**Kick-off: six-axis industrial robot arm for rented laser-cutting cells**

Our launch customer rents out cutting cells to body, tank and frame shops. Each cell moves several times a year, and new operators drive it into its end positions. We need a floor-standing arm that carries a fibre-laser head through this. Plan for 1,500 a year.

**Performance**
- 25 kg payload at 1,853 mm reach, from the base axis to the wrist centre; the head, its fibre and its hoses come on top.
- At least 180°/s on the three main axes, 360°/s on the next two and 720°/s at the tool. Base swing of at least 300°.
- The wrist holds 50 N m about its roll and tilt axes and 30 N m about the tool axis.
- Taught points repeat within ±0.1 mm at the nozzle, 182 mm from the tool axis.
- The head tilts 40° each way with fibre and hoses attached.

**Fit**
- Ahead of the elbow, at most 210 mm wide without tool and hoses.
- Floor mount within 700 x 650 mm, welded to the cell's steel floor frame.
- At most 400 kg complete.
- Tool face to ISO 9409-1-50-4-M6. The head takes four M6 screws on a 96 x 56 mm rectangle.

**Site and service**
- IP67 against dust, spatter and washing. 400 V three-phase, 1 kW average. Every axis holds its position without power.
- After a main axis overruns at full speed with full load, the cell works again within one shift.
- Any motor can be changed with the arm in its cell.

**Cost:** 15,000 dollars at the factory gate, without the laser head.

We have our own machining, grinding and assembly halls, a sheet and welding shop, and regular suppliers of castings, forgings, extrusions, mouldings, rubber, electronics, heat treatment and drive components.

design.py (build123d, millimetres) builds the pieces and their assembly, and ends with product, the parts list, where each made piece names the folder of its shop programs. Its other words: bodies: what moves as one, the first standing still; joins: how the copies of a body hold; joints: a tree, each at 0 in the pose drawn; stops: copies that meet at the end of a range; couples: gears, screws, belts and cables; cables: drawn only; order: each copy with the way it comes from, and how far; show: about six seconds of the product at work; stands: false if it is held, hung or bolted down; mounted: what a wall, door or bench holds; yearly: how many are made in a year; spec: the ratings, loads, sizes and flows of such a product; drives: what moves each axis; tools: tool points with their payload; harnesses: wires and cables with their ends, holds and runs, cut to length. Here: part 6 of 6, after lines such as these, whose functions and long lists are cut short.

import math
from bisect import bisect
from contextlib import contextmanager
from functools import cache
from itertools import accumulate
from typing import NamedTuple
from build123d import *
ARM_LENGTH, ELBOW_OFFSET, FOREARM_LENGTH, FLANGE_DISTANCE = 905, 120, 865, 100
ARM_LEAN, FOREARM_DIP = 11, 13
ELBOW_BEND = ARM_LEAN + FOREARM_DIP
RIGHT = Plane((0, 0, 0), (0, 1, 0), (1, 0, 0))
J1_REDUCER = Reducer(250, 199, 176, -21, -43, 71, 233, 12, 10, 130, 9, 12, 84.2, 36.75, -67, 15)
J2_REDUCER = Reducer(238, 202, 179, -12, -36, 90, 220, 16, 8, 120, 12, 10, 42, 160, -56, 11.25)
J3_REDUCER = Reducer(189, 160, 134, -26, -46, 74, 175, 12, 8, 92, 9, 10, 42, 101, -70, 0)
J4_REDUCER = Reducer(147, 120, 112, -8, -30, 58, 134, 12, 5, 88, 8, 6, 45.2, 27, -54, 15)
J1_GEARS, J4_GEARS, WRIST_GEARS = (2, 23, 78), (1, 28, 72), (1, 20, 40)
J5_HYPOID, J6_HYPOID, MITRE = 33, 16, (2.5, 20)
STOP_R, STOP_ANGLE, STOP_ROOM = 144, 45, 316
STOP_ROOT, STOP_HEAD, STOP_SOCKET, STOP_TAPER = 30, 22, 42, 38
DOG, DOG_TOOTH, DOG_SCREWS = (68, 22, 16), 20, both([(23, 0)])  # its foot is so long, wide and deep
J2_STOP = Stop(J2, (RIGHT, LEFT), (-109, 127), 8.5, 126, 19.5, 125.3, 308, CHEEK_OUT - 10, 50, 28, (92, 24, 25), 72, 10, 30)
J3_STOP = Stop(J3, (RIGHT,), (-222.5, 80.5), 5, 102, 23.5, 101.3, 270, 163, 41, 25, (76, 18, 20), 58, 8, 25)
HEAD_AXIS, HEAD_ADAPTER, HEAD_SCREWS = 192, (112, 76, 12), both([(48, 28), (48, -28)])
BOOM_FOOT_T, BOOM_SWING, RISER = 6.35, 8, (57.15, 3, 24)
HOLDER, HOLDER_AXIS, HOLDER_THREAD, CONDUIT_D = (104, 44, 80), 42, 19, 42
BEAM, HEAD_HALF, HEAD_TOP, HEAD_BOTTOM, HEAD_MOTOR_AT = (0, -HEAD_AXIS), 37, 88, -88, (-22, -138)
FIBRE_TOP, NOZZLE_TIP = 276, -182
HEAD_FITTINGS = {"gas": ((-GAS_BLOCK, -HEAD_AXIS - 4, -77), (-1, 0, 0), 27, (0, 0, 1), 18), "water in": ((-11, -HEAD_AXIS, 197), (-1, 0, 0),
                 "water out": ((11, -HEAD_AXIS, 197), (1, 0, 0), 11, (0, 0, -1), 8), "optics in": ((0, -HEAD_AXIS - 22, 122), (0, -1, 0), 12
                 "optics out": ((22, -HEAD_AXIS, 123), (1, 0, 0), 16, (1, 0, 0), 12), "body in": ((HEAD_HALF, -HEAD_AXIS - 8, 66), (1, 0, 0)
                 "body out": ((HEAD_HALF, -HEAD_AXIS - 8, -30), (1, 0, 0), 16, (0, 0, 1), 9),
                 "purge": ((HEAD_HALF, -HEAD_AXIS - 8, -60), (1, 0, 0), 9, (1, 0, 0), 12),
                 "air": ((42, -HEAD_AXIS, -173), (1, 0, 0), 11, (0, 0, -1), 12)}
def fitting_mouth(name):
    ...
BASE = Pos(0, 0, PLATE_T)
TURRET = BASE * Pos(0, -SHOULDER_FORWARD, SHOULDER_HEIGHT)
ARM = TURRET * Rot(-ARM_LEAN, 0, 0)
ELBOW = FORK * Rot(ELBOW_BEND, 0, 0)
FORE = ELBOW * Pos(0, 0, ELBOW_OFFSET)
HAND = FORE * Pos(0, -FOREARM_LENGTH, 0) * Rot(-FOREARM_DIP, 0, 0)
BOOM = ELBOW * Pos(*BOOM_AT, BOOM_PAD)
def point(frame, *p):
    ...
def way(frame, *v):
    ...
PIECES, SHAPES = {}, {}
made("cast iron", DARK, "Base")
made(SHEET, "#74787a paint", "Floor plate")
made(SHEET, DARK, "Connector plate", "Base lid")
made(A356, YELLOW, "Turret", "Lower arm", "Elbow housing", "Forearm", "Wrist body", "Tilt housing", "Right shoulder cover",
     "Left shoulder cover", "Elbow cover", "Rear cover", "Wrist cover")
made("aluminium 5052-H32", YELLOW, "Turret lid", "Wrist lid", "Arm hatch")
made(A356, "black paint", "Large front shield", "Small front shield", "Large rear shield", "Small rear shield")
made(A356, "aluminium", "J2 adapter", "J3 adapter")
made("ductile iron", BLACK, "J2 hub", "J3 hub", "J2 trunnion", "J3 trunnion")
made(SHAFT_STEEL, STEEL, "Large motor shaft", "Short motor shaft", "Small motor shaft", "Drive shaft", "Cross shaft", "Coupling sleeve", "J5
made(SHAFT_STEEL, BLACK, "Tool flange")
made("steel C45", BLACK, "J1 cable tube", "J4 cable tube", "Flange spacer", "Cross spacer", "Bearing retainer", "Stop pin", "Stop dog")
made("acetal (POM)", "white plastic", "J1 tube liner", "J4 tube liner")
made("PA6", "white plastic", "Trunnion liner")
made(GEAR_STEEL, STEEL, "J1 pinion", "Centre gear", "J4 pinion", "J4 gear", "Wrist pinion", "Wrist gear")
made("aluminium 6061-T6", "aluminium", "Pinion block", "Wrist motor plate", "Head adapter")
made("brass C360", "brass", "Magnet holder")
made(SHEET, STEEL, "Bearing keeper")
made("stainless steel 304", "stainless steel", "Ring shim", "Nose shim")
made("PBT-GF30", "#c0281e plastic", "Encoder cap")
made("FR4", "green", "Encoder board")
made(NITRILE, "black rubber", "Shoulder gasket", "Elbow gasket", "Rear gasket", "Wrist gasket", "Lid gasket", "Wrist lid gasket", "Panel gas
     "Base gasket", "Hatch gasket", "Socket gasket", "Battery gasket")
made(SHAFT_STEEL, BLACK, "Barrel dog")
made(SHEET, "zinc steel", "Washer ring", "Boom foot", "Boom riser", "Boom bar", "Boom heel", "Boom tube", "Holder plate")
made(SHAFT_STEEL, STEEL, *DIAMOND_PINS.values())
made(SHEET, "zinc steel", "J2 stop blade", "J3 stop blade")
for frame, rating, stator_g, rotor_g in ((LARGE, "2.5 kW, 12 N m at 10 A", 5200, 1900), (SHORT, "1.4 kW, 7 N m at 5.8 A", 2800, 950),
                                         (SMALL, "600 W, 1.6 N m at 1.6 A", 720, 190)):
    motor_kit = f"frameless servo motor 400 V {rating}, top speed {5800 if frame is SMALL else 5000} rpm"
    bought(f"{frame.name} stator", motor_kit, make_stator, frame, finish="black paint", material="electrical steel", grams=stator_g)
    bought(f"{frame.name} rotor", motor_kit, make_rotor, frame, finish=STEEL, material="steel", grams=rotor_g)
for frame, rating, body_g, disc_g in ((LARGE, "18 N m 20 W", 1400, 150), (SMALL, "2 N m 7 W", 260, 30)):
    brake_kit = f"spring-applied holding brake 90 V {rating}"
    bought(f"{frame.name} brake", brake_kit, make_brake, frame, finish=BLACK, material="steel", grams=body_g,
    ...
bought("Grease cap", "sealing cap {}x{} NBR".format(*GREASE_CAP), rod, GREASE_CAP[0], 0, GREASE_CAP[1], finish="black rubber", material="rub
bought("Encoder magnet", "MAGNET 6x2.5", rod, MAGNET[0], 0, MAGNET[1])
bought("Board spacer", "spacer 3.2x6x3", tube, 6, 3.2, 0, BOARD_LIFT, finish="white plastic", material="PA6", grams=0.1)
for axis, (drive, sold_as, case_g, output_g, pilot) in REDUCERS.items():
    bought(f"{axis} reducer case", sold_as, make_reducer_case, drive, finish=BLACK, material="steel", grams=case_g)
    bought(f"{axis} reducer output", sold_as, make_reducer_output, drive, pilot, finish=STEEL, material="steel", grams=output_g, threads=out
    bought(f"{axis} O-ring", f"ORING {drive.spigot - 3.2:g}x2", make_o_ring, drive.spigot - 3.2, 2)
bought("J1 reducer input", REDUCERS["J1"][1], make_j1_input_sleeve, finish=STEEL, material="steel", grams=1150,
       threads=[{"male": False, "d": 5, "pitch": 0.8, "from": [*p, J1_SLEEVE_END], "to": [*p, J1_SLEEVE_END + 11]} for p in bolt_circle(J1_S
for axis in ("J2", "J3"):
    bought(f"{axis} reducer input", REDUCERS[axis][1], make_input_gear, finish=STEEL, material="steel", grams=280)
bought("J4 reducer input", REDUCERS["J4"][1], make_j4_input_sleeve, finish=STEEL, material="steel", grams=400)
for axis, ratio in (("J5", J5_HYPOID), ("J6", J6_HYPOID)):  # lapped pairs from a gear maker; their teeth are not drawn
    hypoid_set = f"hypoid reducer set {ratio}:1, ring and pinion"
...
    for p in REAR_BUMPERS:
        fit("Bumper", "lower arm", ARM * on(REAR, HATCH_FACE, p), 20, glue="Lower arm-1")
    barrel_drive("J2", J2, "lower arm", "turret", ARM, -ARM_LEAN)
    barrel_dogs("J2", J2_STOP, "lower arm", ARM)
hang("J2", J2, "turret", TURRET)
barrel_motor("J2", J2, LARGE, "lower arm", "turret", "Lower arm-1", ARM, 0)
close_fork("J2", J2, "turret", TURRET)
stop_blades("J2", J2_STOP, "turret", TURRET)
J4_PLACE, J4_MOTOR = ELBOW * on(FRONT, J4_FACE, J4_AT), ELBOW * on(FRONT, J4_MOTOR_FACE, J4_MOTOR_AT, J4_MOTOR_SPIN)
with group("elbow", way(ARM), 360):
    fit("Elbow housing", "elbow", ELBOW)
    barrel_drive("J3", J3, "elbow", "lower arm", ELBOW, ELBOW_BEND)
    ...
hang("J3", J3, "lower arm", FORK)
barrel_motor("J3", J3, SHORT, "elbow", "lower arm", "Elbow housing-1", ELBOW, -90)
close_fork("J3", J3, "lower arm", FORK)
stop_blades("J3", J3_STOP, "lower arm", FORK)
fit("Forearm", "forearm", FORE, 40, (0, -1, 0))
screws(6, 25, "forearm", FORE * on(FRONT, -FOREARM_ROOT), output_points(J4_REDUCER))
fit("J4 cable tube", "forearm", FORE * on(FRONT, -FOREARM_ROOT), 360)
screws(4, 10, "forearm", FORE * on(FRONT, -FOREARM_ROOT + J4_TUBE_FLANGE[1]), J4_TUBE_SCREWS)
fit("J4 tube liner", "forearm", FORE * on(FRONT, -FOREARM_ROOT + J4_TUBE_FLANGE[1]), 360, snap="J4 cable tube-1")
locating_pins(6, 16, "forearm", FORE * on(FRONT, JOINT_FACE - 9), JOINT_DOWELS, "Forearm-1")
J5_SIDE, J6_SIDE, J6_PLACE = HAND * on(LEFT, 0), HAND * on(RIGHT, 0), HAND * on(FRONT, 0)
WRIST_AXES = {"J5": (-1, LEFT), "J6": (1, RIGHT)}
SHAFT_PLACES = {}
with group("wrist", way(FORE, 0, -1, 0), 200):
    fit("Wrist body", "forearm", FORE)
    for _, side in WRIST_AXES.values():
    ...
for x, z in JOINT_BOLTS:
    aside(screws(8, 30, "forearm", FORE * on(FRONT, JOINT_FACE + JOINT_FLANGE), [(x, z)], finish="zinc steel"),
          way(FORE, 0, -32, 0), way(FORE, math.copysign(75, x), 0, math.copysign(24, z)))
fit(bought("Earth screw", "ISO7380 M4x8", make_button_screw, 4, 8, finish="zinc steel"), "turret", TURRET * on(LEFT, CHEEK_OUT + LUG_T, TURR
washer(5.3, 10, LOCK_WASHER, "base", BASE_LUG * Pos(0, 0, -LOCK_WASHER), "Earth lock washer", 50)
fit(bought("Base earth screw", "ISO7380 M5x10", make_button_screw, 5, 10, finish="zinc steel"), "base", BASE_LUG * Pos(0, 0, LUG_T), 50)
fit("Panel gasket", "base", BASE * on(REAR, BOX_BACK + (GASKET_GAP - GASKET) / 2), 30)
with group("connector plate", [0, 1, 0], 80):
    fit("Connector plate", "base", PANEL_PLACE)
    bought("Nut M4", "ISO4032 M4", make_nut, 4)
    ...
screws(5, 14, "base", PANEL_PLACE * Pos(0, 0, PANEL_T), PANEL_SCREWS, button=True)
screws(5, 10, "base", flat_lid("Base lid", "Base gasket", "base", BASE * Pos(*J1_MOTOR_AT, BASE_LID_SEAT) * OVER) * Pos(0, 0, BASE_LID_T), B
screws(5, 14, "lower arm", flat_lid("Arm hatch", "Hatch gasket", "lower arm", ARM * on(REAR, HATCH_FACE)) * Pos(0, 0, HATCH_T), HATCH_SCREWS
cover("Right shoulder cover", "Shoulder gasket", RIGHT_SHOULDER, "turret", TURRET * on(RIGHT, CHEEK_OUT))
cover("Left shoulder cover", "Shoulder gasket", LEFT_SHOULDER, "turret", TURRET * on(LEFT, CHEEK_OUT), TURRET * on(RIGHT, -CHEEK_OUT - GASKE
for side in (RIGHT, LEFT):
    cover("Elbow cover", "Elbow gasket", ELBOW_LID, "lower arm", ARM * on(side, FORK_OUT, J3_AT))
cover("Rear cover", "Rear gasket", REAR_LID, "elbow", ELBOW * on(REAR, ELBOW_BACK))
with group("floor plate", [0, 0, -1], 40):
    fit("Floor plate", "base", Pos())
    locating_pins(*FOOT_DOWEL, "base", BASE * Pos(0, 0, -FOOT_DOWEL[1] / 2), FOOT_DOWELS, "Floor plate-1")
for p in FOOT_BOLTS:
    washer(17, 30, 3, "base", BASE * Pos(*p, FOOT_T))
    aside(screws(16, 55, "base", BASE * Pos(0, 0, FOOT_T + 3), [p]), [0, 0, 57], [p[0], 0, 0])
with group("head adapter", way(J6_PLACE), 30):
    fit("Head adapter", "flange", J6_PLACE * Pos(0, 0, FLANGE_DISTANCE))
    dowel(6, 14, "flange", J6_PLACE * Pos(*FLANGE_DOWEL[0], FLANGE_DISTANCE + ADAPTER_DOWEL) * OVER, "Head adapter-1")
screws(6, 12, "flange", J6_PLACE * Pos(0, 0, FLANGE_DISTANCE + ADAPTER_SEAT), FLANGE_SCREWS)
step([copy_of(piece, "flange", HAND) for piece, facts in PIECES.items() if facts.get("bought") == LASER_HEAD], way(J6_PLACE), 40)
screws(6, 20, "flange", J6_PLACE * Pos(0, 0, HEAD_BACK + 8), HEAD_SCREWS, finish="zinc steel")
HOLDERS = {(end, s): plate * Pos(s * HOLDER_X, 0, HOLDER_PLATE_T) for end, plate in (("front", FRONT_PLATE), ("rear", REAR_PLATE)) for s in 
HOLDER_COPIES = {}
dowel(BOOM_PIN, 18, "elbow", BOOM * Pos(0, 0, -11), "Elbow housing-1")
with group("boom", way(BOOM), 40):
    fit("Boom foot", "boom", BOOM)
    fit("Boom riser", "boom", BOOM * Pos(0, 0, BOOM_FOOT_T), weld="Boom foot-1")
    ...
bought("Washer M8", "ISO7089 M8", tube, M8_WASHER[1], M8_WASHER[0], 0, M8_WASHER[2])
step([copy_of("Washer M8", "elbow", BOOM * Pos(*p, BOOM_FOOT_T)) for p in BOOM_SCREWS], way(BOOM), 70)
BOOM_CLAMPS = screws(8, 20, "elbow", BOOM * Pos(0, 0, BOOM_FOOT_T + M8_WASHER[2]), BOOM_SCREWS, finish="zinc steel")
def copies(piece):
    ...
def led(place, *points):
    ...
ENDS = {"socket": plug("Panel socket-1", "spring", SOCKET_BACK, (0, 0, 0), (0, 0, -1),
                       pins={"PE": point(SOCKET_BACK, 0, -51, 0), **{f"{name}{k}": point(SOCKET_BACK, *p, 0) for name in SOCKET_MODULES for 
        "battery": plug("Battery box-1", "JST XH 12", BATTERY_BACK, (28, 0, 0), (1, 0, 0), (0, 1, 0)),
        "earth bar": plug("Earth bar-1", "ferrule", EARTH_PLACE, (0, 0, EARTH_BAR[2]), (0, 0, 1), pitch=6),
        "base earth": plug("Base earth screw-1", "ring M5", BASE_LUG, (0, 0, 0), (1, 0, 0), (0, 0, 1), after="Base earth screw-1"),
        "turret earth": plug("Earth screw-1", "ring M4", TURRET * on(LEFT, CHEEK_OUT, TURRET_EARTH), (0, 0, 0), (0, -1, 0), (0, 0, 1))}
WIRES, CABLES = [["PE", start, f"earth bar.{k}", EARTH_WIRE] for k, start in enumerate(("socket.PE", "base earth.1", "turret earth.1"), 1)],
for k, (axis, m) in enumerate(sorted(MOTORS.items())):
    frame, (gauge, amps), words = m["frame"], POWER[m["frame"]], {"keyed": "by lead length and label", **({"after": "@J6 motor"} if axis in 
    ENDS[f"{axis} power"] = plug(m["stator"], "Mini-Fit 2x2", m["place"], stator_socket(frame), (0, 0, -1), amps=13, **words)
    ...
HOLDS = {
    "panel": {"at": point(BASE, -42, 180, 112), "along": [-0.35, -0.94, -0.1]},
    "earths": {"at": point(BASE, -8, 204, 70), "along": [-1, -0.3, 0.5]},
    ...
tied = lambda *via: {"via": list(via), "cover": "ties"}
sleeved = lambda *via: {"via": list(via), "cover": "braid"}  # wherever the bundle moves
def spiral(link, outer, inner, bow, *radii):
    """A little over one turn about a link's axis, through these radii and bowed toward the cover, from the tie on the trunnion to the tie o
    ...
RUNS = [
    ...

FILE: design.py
    tied("arm foot", 300, *led(ARM, (-88, 4, 230), (-58, 8, 222), (-72, 2, 130)), "J2 encoder"),
    tied("arm foot", 450, *led(ARM, (-100, 0, 400)), "arm waist"),
    sleeved("arm waist", 265, *led(ARM, (-150, 0, 705), (-182, -6, 760), (-189, -32, 802)), "fork"),
    sleeved("fork", 440, *spiral(ELBOW, "fork", "J3 post", 6, 94, 88, 80, 72, 64, 56, 51), "J3 post"),
    sleeved("J3 post", 128, *led(ELBOW, (-178, -34, 22), (-146, -25, 25), (-113, -22, 34)), "J3 motor"),
    sleeved("J3 motor", 220, *led(ELBOW, (-98, 40, 58), (-82, 68, 74), (-58, 88, 92), (-22, 104, 114)), "elbow"),
    tied("elbow", 320, *led(ELBOW, (14, 4, 116), (42, 14, 108), (36, 60, 92), (-6, 80, 58), (-50, 74, 25)), "J3 power"),
    ["elbow", 335, *led(ELBOW, (12, 10, 112), (32, 20, 102), (26, 66, 94), (-25, 86, 55), (-78, 78, 22), (-98, 70, -2)), "J3 brake"],
    tied("elbow", 385, *led(ELBOW, (16, 2, 122), (48, 16, 118), (38, 68, 102), (-35, 80, 55), (-86, 66, 10)), "J3 encoder"),
    ["elbow", 155, *led(ELBOW, (-8, 0, 140), (-45, -20, 150)), "J4 power"],
    ["elbow", 125, *led(ELBOW, (-8, 8, 136), (-22, 22, 148), (-32, 22, 136)), "J4 brake"],
    ["elbow", 140, *led(ELBOW, (-10, 8, 146), (-40, 12, 156)), "J4 encoder"],
    sleeved("elbow", 360, *led(FORE, (0, -100, 0), (0, -218, 0)), "forearm"),
    # The wrist's leads have loops, so that they reach the motors before the wrist is closed.
    *[run for axis, (s, _) in WRIST_AXES.items() for loop in [led(FORE, (s * 20, -294, -34), (s * 50, -282, -18), (s * 52, -250, -24), (s * 30, -254, -46))]
      for run in (
        tied("forearm", 270, *loop, *led(FORE, (s * 36, -330, -54)), f"{axis} power"),
        ["forearm", 230, *loop, f"{axis} brake"],
        tied("forearm", 225, *loop, *led(FORE, (s * 34, -298, -57)), f"{axis} encoder"))],
]
# J1 and J4 twist the bundle, in plastic liners. It is laid untwisted at the middle of their ranges: 300 of it lie on J1's axis and 330 on J4's, and the cores bear
# 600 degrees a metre or more. J2 and J3 only wind and unwind its spirals.
# The harness is threaded link by link as the arm grows, and pinned to the socket last; here it goes in as one
HARNESSES = [{"name": "Arm", "after": "@connector plate", "ends": ENDS, "holds": HOLDS, "runs": RUNS, "wires": WIRES, "cables": CABLES}]

# The cell feeds the head through two conduits on the boom: gas and the height drive's cable on the left, cooling water on the right.
# In front of them, the lines go on in one wrapped bundle to the head.
def handed_on(body, at, out):
    return {"by": "open", "at": list(at), "out": list(out), "body": body}


def conduit(side, s, start, rear, length, lines, end, *runs):
    holds = {k: {"by": HOLDER_COPIES[k, s], "at": point(HOLDERS[k, s], 0, 0, HOLDER_AXIS), "along": way(HOLDERS[k, s], 0, -1, 0)} for k in ("rear", "front")}
    mouth = {"mouth": {"at": [s * MOUTH[0], *MOUTH[1:]], "along": [0.3 * s, 0.95, 0.05]}} if runs else {}
    sheathed = {"via": ["cell", length, *rear, "rear", 540, [105 * s, -130, 1790], [105 * s, -290, 1785], "front", 118, "mouth" if runs else "bundle"],
                "cover": "conduit 36"}
    return {"name": f"{side} conduit", "ends": {"cell": handed_on("boom", start, (0, 0, 1)), "bundle": handed_on("boom", *end)}, "holds": holds | mouth,
            "runs": [sheathed, *runs], "cables": [{"kind": kind, "d": d, "from": "cell", "to": "bundle"} for kind, d in lines]}


MOUTH, BUNDLE_END = (68, -580, 1856), (-62, -96, 58)
HARNESSES += [
    conduit("Left", -1, (-246, 650, 1179), [[-252, 620, 1372], [-186, 560, 1577], [-112, 470, 1760], [-86, 300, 1870]], 1125,
            [("black PU hose 10x8", 10), ("black PU hose 6x4", 6), ("12x0.14 robot cable", 7)],
            ((-MOUTH[0], *MOUTH[1:]), (-0.3, 0.95, 0.05))),
    conduit("Right", 1, (-48, 640, 1224), [[-84, 600, 1399], [-90, 540, 1578], [-20, 440, 1760], [70, 260, 1870]],
            1095, [("blue PU hose 6x4", 6), ("orange PU hose 6x4", 6)],
            ((-52, -622, 1820), (1, 0, 0.3)), ["mouth", 150, [10, -622, 1838], "bundle"]),
]


def hung(d, finish, *stretches):
    """A line through stretches of (body, points)."""
    spots = [(body, Vector(p)) for body, points in stretches for p in points]
    headings = [spots[min(k + 1, len(spots) - 1)][1] - spots[max(k - 1, 0)][1] for k in range(len(spots))]
    return {"d": d, "finish": finish, "through": [[body, list(p), [round(c, 3) for c in heading.normalized()]] for (body, p), heading in zip(spots, headings)]}


def from_fitting(name, *points):
    mouth = fitting_mouth(name)
    return led(HAND, mouth, mouth + Vector(HEAD_FITTINGS[name][3]) * 8, *points)


# The fibre, the hoses and the wrapped bundle come with the head, and hang free over the wrist. With this head the controller's limits are narrowed to suit them:
# 45 degrees each way for J4 and J5, 90 for J6. They are drawn as lines, without their bores and cores
BLUE, ORANGE = "#5aa9d6 plastic", "#e08a1e plastic"

DRESS = [
    hung(9, "#e3a81c plastic", ("boom", [(-78, 620, 1138), (-66, 560, 1451), (-66, 450, 1747), (-62, 330, 1855),
                                         (-49, 100, 1926), (6, -420, 1947), (12, -680, 1949)]),
         ("forearm", [(8, -830, 1938)]), ("flange", led(HAND, (0, 29 - HEAD_AXIS, 390), (*BEAM, FIBRE_TOP + 30), (*BEAM, FIBRE_TOP)))),
    hung(25, "black plastic", ("boom", [(-MOUTH[0], *MOUTH[1:]), (-56, -612, 1840), (-50, -630, 1795), (-68, -645, 1729),
                                        (-112, -665, 1644), (-144, -690, 1554), (-150, -708, 1480), (-143, -728, 1458)]),
         ("forearm", led(HAND, (-124, 18, -14), (-106, -30, 24))), ("flange", led(HAND, (-78, -78, 52), BUNDLE_END))),
    *[hung(d, finish, ("flange", points)) for d, finish, points in (
        (10, "black plastic", from_fitting("gas", (-76, -194, 37), (-118, -185, 77), (-145, -172, 25),
                                           (-121, -160, -44), (-78, -140, -62), (-66, -125, 0), BUNDLE_END)),
        (6, BLUE, from_fitting("water in", (-28, -192, 138), (-50, -190, 84), (-72, -180, 26),
                               (-75, -160, -24), (-64, -135, -30), (-66, -122, 20), BUNDLE_END)),
        (6, BLUE, from_fitting("water out", (8, -217, 166), fitting_mouth("optics in"))),
        (6, ORANGE, from_fitting("optics out", (58, -197, 108), fitting_mouth("body in"))),
        (6, ORANGE, from_fitting("body out", (48, -222, 20), (13, -240, 32), (-38, -250, 36), (-78, -232, 30),
                                 (-98, -190, 12), (-95, -160, -5), (-74, -128, 0), BUNDLE_END)),
        (6, "black plastic", from_fitting("purge", (82, -170, -30), (66, -125, 30), (0, -98, 52), BUNDLE_END)),
        (7, "black plastic", led(HAND, (HEAD_MOTOR_AT[0] - 20, HEAD_MOTOR_AT[1], 74), (-66, -136, 72), (-82, -122, 64), BUNDLE_END)))],
]


if __name__ == "__main__":
    assembly = Compound(children=[
        *copies("Base"),  # Base
        *copies("Floor plate"),  # Floor plate
        *copies("Connector plate"),  # Connector plate
        *copies("Base lid"),  # Base lid
        *copies("Turret"),  # Turret
        *copies("Lower arm"),  # Lower arm
        *copies("Elbow housing"),  # Elbow housing
        *copies("Forearm"),  # Forearm
        *copies("Wrist body"),  # Wrist body
        *copies("Tilt housing"),  # Tilt housing
        *copies("Right shoulder cover"),  # Right shoulder cover
        *copies("Left shoulder cover"),  # Left shoulder cover
        *copies("Elbow cover"),  # Elbow cover
        *copies("Rear cover"),  # Rear cover
        *copies("Wrist cover"),  # Wrist cover
        *copies("Turret lid"),  # Turret lid
        *copies("Wrist lid"),  # Wrist lid
        *copies("Arm hatch"),  # Arm hatch
        *copies("Large front shield"),  # Large front shield
        *copies("Small front shield"),  # Small front shield
        *copies("Large rear shield"),  # Large rear shield
        *copies("Small rear shield"),  # Small rear shield
        *copies("J2 adapter"),  # J2 adapter
        *copies("J3 adapter"),  # J3 adapter
        *copies("J2 hub"),  # J2 hub
        *copies("J3 hub"),  # J3 hub
        *copies("J2 trunnion"),  # J2 trunnion
        *copies("J3 trunnion"),  # J3 trunnion
        *copies("Large motor shaft"),  # Large motor shaft
        *copies("Short motor shaft"),  # Short motor shaft
        *copies("Small motor shaft"),  # Small motor shaft
        *copies("Drive shaft"),  # Drive shaft
        *copies("Cross shaft"),  # Cross shaft
        *copies("Coupling sleeve"),  # Coupling sleeve
        *copies("J5 hub"),  # J5 hub
        *copies("J6 quill"),  # J6 quill
        *copies("Tool flange"),  # Tool flange
        *copies("J1 cable tube"),  # J1 cable tube
        *copies("J4 cable tube"),  # J4 cable tube
        *copies("Flange spacer"),  # Flange spacer
        *copies("Cross spacer"),  # Cross spacer
        *copies("Bearing retainer"),  # Bearing retainer
        *copies("Stop pin"),  # Stop pin
        *copies("Stop dog"),  # Stop dog
        *copies("J1 tube liner"),  # J1 tube liner
        *copies("J4 tube liner"),  # J4 tube liner
        *copies("Trunnion liner"),  # Trunnion liner
        *copies("J1 pinion"),  # J1 pinion
        *copies("Centre gear"),  # Centre gear
        *copies("J4 pinion"),  # J4 pinion
        *copies("J4 gear"),  # J4 gear
        *copies("Wrist pinion"),  # Wrist pinion
        *copies("Wrist gear"),  # Wrist gear
        *copies("Pinion block"),  # Pinion block
        *copies("Wrist motor plate"),  # Wrist motor plate
        *copies("Head adapter"),  # Head adapter
        *copies("Magnet holder"),  # Magnet holder
        *copies("Bearing keeper"),  # Bearing keeper
        *copies("Ring shim"),  # Ring shim
        *copies("Nose shim"),  # Nose shim
        *copies("Encoder cap"),  # Encoder cap
        *copies("Encoder board"),  # Encoder board
        *copies("Shoulder gasket"),  # Shoulder gasket
        *copies("Elbow gasket"),  # Elbow gasket
        *copies("Rear gasket"),  # Rear gasket
        *copies("Wrist gasket"),  # Wrist gasket
        *copies("Lid gasket"),  # Lid gasket
        *copies("Wrist lid gasket"),  # Wrist lid gasket
        *copies("Panel gasket"),  # Panel gasket
        *copies("Bumper"),  # Bumper
        *copies("Base gasket"),  # Base gasket
        *copies("Hatch gasket"),  # Hatch gasket
        *copies("Socket gasket"),  # Socket gasket
        *copies("Battery gasket"),  # Battery gasket
        *copies("Barrel dog"),  # Barrel dog
        *copies("J2 stop blade"),  # J2 stop blade
        *copies("J3 stop blade"),  # J3 stop blade
        *copies("Washer ring"),  # Washer ring
        *copies("Boom foot"),  # Boom foot
        *copies("Boom riser"),  # Boom riser
        *copies("Boom bar"),  # Boom bar
        *copies("Boom heel"),  # Boom heel
        *copies("Boom tube"),  # Boom tube
        *copies("Holder plate"),  # Holder plate
        *copies("Small diamond pin"),  # Small diamond pin
        *copies("Large diamond pin"),  # Large diamond pin
        *copies("Large stator"),  # Large stator
        *copies("Large rotor"),  # Large rotor
        *copies("Short stator"),  # Short stator
        *copies("Short rotor"),  # Short rotor
        *copies("Small stator"),  # Small stator
        *copies("Small rotor"),  # Small rotor
        *copies("Large brake"),  # Large brake
        *copies("Large brake disc"),  # Large brake disc
        *copies("Large wave spring"),  # Large wave spring
        *copies("Small brake"),  # Small brake
        *copies("Small brake disc"),  # Small brake disc
        *copies("Small wave spring"),  # Small wave spring
        *copies("Grease cap"),  # Grease cap
        *copies("Encoder magnet"),  # Encoder magnet
        *copies("Board spacer"),  # Board spacer
        *copies("J1 reducer case"),  # J1 reducer case
        *copies("J1 reducer output"),  # J1 reducer output
        *copies("J1 O-ring"),  # J1 O-ring
        *copies("J2 reducer case"),  # J2 reducer case
        *copies("J2 reducer output"),  # J2 reducer output
        *copies("J2 O-ring"),  # J2 O-ring
        *copies("J3 reducer case"),  # J3 reducer case
        *copies("J3 reducer output"),  # J3 reducer output
        *copies("J3 O-ring"),  # J3 O-ring
        *copies("J4 reducer case"),  # J4 reducer case
        *copies("J4 reducer output"),  # J4 reducer output
        *copies("J4 O-ring"),  # J4 O-ring
        *copies("J1 reducer input"),  # J1 reducer input
        *copies("J2 reducer input"),  # J2 reducer input
        *copies("J3 reducer input"),  # J3 reducer input
        *copies("J4 reducer input"),  # J4 reducer input
        *copies("J5 hypoid ring"),  # J5 hypoid ring
        *copies("J5 hypoid pinion"),  # J5 hypoid pinion
        *copies("J6 hypoid ring"),  # J6 hypoid ring
        *copies("J6 hypoid pinion"),  # J6 hypoid pinion
        *copies("Bearing NKX12 inner"),  # Bearing NKX12 inner
        *copies("Bearing NKX12 outer"),  # Bearing NKX12 outer
        *copies("Cross mitre gear"),  # Cross mitre gear
        *copies("Flange mitre gear"),  # Flange mitre gear
        *copies("Flange lock nut"),  # Flange lock nut
        *copies("Pinion nut"),  # Pinion nut
        *copies("Plate O-ring"),  # Plate O-ring
        *copies("Lubricant plug"),  # Lubricant plug
        *copies("Outlet plug"),  # Outlet plug
        *copies("Earth bar"),  # Earth bar
        *copies("Tie saddle"),  # Tie saddle
        *copies("J2 tie post"),  # J2 tie post
        *copies("J3 tie post"),  # J3 tie post
        *copies("Panel socket"),  # Panel socket
        *copies("Battery box"),  # Battery box
        *copies("Conduit holder"),  # Conduit holder
        *copies("Conduit latch"),  # Conduit latch
        *copies("Head body"),  # Head body
        *copies("Head nozzle"),  # Head nozzle
        *copies("Head collimator"),  # Head collimator
        *copies("Head motor"),  # Head motor
        *copies("Head motor cap"),  # Head motor cap
        *copies("Head gas fitting"),  # Head gas fitting
        *copies("Head water in fitting"),  # Head water in fitting
        *copies("Head water out fitting"),  # Head water out fitting
        *copies("Head optics in fitting"),  # Head optics in fitting
        *copies("Head optics out fitting"),  # Head optics out fitting
        *copies("Head body in fitting"),  # Head body in fitting
        *copies("Head body out fitting"),  # Head body out fitting
        *copies("Head purge fitting"),  # Head purge fitting
        *copies("Head air fitting"),  # Head air fitting
        *copies("Seal 56x70"),  # Seal 56x70
        *copies("Screw M5x20"),  # Screw M5x20
        *copies("Screw M10x40"),  # Screw M10x40
        *copies("Bearing 6205 inner"),  # Bearing 6205 inner
        *copies("Bearing 6205 outer"),  # Bearing 6205 outer
        *copies("Bearing 6204 inner"),  # Bearing 6204 inner
        *copies("Bearing 6204 outer"),  # Bearing 6204 outer
        *copies("Key 6x10"),  # Key 6x10
        *copies("Tie screw M5x140"),  # Tie screw M5x140
        *copies("Dowel 2x8"),  # Dowel 2x8
        *copies("Screw M3x12"),  # Screw M3x12
        *copies("Seal 25x40"),  # Seal 25x40
        *copies("Key 6x28"),  # Key 6x28
        *copies("Washer 6.3x28"),  # Washer 6.3x28
        *copies("Button screw M6x16"),  # Button screw M6x16
        *copies("Screw M8x25"),  # Screw M8x25
        *copies("Screw M12x40"),  # Screw M12x40
        *copies("Screw M4x12"),  # Screw M4x12
        *copies("Button screw M5x18"),  # Button screw M5x18
        *copies("Screw M8x70"),  # Screw M8x70
        *copies("Screw M10x25"),  # Screw M10x25
        *copies("Screw M10x30"),  # Screw M10x30
        *copies("Button screw M5x10"),  # Button screw M5x10
        *copies("Bearing 6828 inner"),  # Bearing 6828 inner
        *copies("Bearing 6828 outer"),  # Bearing 6828 outer
        *copies("Seal 140x175"),  # Seal 140x175
        *copies("Button screw M4x8"),  # Button screw M4x8
        *copies("Screw M8x80"),  # Screw M8x80
        *copies("Seal 30x40"),  # Seal 30x40
        *copies("Screw M5x30"),  # Screw M5x30
        *copies("Bearing 6001 inner"),  # Bearing 6001 inner
        *copies("Bearing 6001 outer"),  # Bearing 6001 outer
        *copies("Bearing 6000 inner"),  # Bearing 6000 inner
        *copies("Bearing 6000 outer"),  # Bearing 6000 outer
        *copies("Key 3x10"),  # Key 3x10
        *copies("Tie screw M3x95"),  # Tie screw M3x95
        *copies("Seal 12x22"),  # Seal 12x22
        *copies("Key 3x16"),  # Key 3x16
        *copies("Washer 3.3x13"),  # Washer 3.3x13
        *copies("Button screw M3x8"),  # Button screw M3x8
        *copies("Screw M4x16"),  # Screw M4x16
        *copies("Button screw M8x8"),  # Button screw M8x8
        *copies("Tie screw M5x100"),  # Tie screw M5x100
        *copies("Screw M6x25"),  # Screw M6x25
        *copies("Screw M4x10"),  # Screw M4x10
        *copies("Dowel 6x16"),  # Dowel 6x16
        *copies("Seal 50x62"),  # Seal 50x62
        *copies("Shim ring 50x54.5"),  # Shim ring 50x54.5
        *copies("Bearing 6810 inner"),  # Bearing 6810 inner
        *copies("Bearing 6810 outer"),  # Bearing 6810 outer
        *copies("Bearing NKIA5903 inner"),  # Bearing NKIA5903 inner
        *copies("Bearing NKIA5903 outer"),  # Bearing NKIA5903 outer
        *copies("Shim ring 17x21"),  # Shim ring 17x21
        *copies("Key 5x14"),  # Key 5x14
        *copies("Key 5x16"),  # Key 5x16
        *copies("Screw M4x25"),  # Screw M4x25
        *copies("Bearing 6902 inner"),  # Bearing 6902 inner
        *copies("Bearing 6902 outer"),  # Bearing 6902 outer
        *copies("Washer 6.3x20"),  # Washer 6.3x20
        *copies("Bearing 32907 inner"),  # Bearing 32907 inner
        *copies("Bearing 32907 outer"),  # Bearing 32907 outer
        *copies("Seal 42x55"),  # Seal 42x55
        *copies("Screw M3x16"),  # Screw M3x16
        *copies("Dowel 6x14"),  # Dowel 6x14
        *copies("Shim ring 12x19"),  # Shim ring 12x19
        *copies("Key 3x12"),  # Key 3x12
        *copies("Screw M4x35"),  # Screw M4x35
        *copies("Seal 15.875x25.4"),  # Seal 15.875x25.4
        *copies("Shim ring 12x15.5"),  # Shim ring 12x15.5
        *copies("Key 4x12"),  # Key 4x12
        *copies("Screw M3x8"),  # Screw M3x8
        *copies("Washer 4.3x16"),  # Washer 4.3x16
        *copies("Button screw M4x10"),  # Button screw M4x10
        *copies("Dowel 6x45"),  # Dowel 6x45
        *copies("Screw M5x45"),  # Screw M5x45
        *copies("Screw M5x18"),  # Screw M5x18
        *copies("Plated screw M4x12"),  # Plated screw M4x12
        *copies("Button screw M4x12"),  # Button screw M4x12
        *copies("Plated screw M8x30"),  # Plated screw M8x30
        *copies("Earth screw"),  # Earth screw
        *copies("Earth lock washer 5.3x10"),  # Earth lock washer 5.3x10
        *copies("Base earth screw"),  # Base earth screw
        *copies("Nut M4"),  # Nut M4
        *copies("Button screw M4x18"),  # Button screw M4x18
        *copies("Button screw M4x20"),  # Button screw M4x20
        *copies("Button screw M5x14"),  # Button screw M5x14
        *copies("Plated screw M6x16"),  # Plated screw M6x16
        *copies("Plated screw M5x14"),  # Plated screw M5x14
        *copies("Dowel 12x24"),  # Dowel 12x24
        *copies("Washer 17x30"),  # Washer 17x30
        *copies("Screw M16x55"),  # Screw M16x55
        *copies("Screw M6x12"),  # Screw M6x12
        *copies("Plated screw M6x20"),  # Plated screw M6x20
        *copies("Dowel 10x18"),  # Dowel 10x18
        *copies("Plated screw M8x20"),  # Plated screw M8x20
        *copies("Washer M8"),  # Washer M8
    ])


def hinge(name, parent, child, place, limits=None, **more):
    return {"name": name, "type": "hinge", "on": parent, "moves": child, "at": point(place, 0, 0, 0),
            "axis": way(place), **({"range": limits} if limits else {}), **more}


def geared(follower, driver, ratio, between, **more):
    return {"follows": follower, "drive": driver, "ratio": ratio, "between": between, **more}


def drive(axis, rated, peak, speed, **more):
    return {"joint": axis, "by": [MOTORS[axis]["stator"], MOTORS[axis]["rotor"]], "rated": rated, "peak": peak, "speed": speed, "brake": True, **more}


reduction = lambda gears: -gears[2] / gears[1]
product = {
    "name": "Six-axis industrial robot arm, 25 kg, with a laser cutting head",
    "yearly": 1500,
    "pieces": PIECES,
    "bodies": BODIES,
    "joins": JOINS,
    "joints": [
        hinge("J1", "base", "turret", BASE, [-170, 170]),
        hinge("J2", "turret", "lower arm", TURRET * RIGHT.location, [end + ARM_LEAN for end in J2_STOP.limits]),
        hinge("J3", "lower arm", "elbow", ELBOW * RIGHT.location, [end - ELBOW_BEND for end in J3_STOP.limits]),
        hinge("J4", "elbow", "forearm", J4_PLACE, [-200, 200]),
        hinge("J5", "forearm", "tilt", J6_SIDE, [-145 + FOREARM_DIP, 145 + FOREARM_DIP]),
        hinge("J6", "tilt", "flange", J6_PLACE, [-270, 270]),
        hinge("boom swing", "elbow", "boom", BOOM, [-BOOM_SWING, BOOM_SWING], holds_by=[BOOM_CLAMPS[0], "Boom foot-1"]),
        hinge("J1 input", "base", "J1 input", J1_PLACE),
        hinge("J4 input", "elbow", "J4 input", J4_PLACE),
        hinge("J6 cross shaft", "tilt", "J6 cross shaft", J6_SIDE),
        *[hinge(f"{axis} shaft", "forearm", f"{axis} shaft", line) for axis, (line, _) in SHAFT_PLACES.items()],
        *[hinge(f"{axis} rotor", m["body"], f"{axis} rotor", m["place"]) for axis, m in MOTORS.items()],
    ],
    "stops": [{"joint": "boom swing", "at": s * BOOM_SWING, "between": ["Boom foot-1", BOOM_CLAMPS[0]]} for s in (1, -1)]
             + [{"joint": "J1", "at": s * (180 - math.degrees(math.asin((DOG_TOOTH + STOP_HEAD) / 2 / STOP_R))), "between": ["Stop dog-1", "Stop pin-1"]} for s in (1, -1)]
             + [{"joint": axis, "at": touch + {"J2": ARM_LEAN, "J3": -ELBOW_BEND}[axis], "between": [dog, BLADES[axis][k]]} for dog, (axis, k, touch) in DOGS.items()],
    "couples": [
        geared("J1 input", "J1", -J1_REDUCER.ratio, ["J1 reducer input-1", "J1 reducer output-1"], unit=True),
        geared("J1 rotor", "J1 input", reduction(J1_GEARS), [MOTORS["J1"]["gear"], "Centre gear-1"]),
        geared("J2 rotor", "J2", -J2_REDUCER.ratio, [MOTORS["J2"]["gear"], "J2 reducer output-1"], unit=True),
        geared("J3 rotor", "J3", -J3_REDUCER.ratio, [MOTORS["J3"]["gear"], "J3 reducer output-1"], unit=True),
        geared("J4 input", "J4", -J4_REDUCER.ratio, ["J4 reducer input-1", "J4 reducer output-1"], unit=True),
        geared("J4 rotor", "J4 input", reduction(J4_GEARS), [MOTORS["J4"]["gear"], "J4 gear-1"]),
        geared("J5 shaft", "J5", J5_HYPOID, ["J5 hypoid pinion-1", "J5 hypoid ring-1"], unit=True),
        geared("J5 rotor", "J5 shaft", reduction(WRIST_GEARS), [MOTORS["J5"]["gear"], "Wrist gear-1"]),
        # The cross shaft lies on J5, so a turn of J5 turns J6 as well, which the controller corrects; a couple has one driver only
        geared("J6 cross shaft", "J6", -1, [cross_mitre, flange_mitre]),
        geared("J6 shaft", "J6 cross shaft", J6_HYPOID, ["J6 hypoid pinion-1", "J6 hypoid ring-1"], unit=True),
        geared("J6 rotor", "J6 shaft", reduction(WRIST_GEARS), [MOTORS["J6"]["gear"], "Wrist gear-2"]),
    ],
    # The lower of the gearing's rating and motor torque x ratio x efficiency (0.85 cycloidal, 0.7 hypoid). The wrist's gears limit its peaks, and J1's main bearing J2's.
    # At full reach, 25 kg with head and boom on top ask 1450 N m of J2.
    "drives": [drive("J1", 1176, 2940, 205), drive("J2", 1600, 3060, 187), drive("J3", 600, 1700, 260), drive("J4", 94, 245, 415),
               drive("J5", 73, 150, 415), drive("J6", 34, 65, 880, **{"with": "J5"})],
    "tools": [{"on": "Tool flange-1", "at": point(J6_PLACE, 0, 0, FLANGE_DISTANCE), "payload_kg": 25}],
    "order": STEPS[0],
    "harnesses": HARNESSES,
    "cables": DRESS,
    "show": [
        {"move": {"J1": 40, "J2": 36, "J3": -14, "J5": -22}, "seconds": 1.3},
        {"move": {"J1": 22, "J2": 46, "J3": -22, "J4": 25, "J5": -26, "J6": -50}, "seconds": 1},
        {"move": {"J1": -22, "J2": 46, "J3": -22, "J4": -25, "J5": -26, "J6": 50}, "seconds": 1.4, "steady": True},
        {"move": {"J1": -135, "J2": 20, "J3": -30, "J4": 0, "J5": 10, "J6": 0}, "seconds": 1.4},
        {"move": {"J1": 0, "J2": 0, "J3": 0, "J4": 0, "J5": 0, "J6": 0}, "seconds": 1.4},
    ],
    "stands": False,
    "mounted": ["Floor plate-1"],
    "spec": {"grams": 311000, "volts": 400, "watts": 1000, "ip": 67},
}
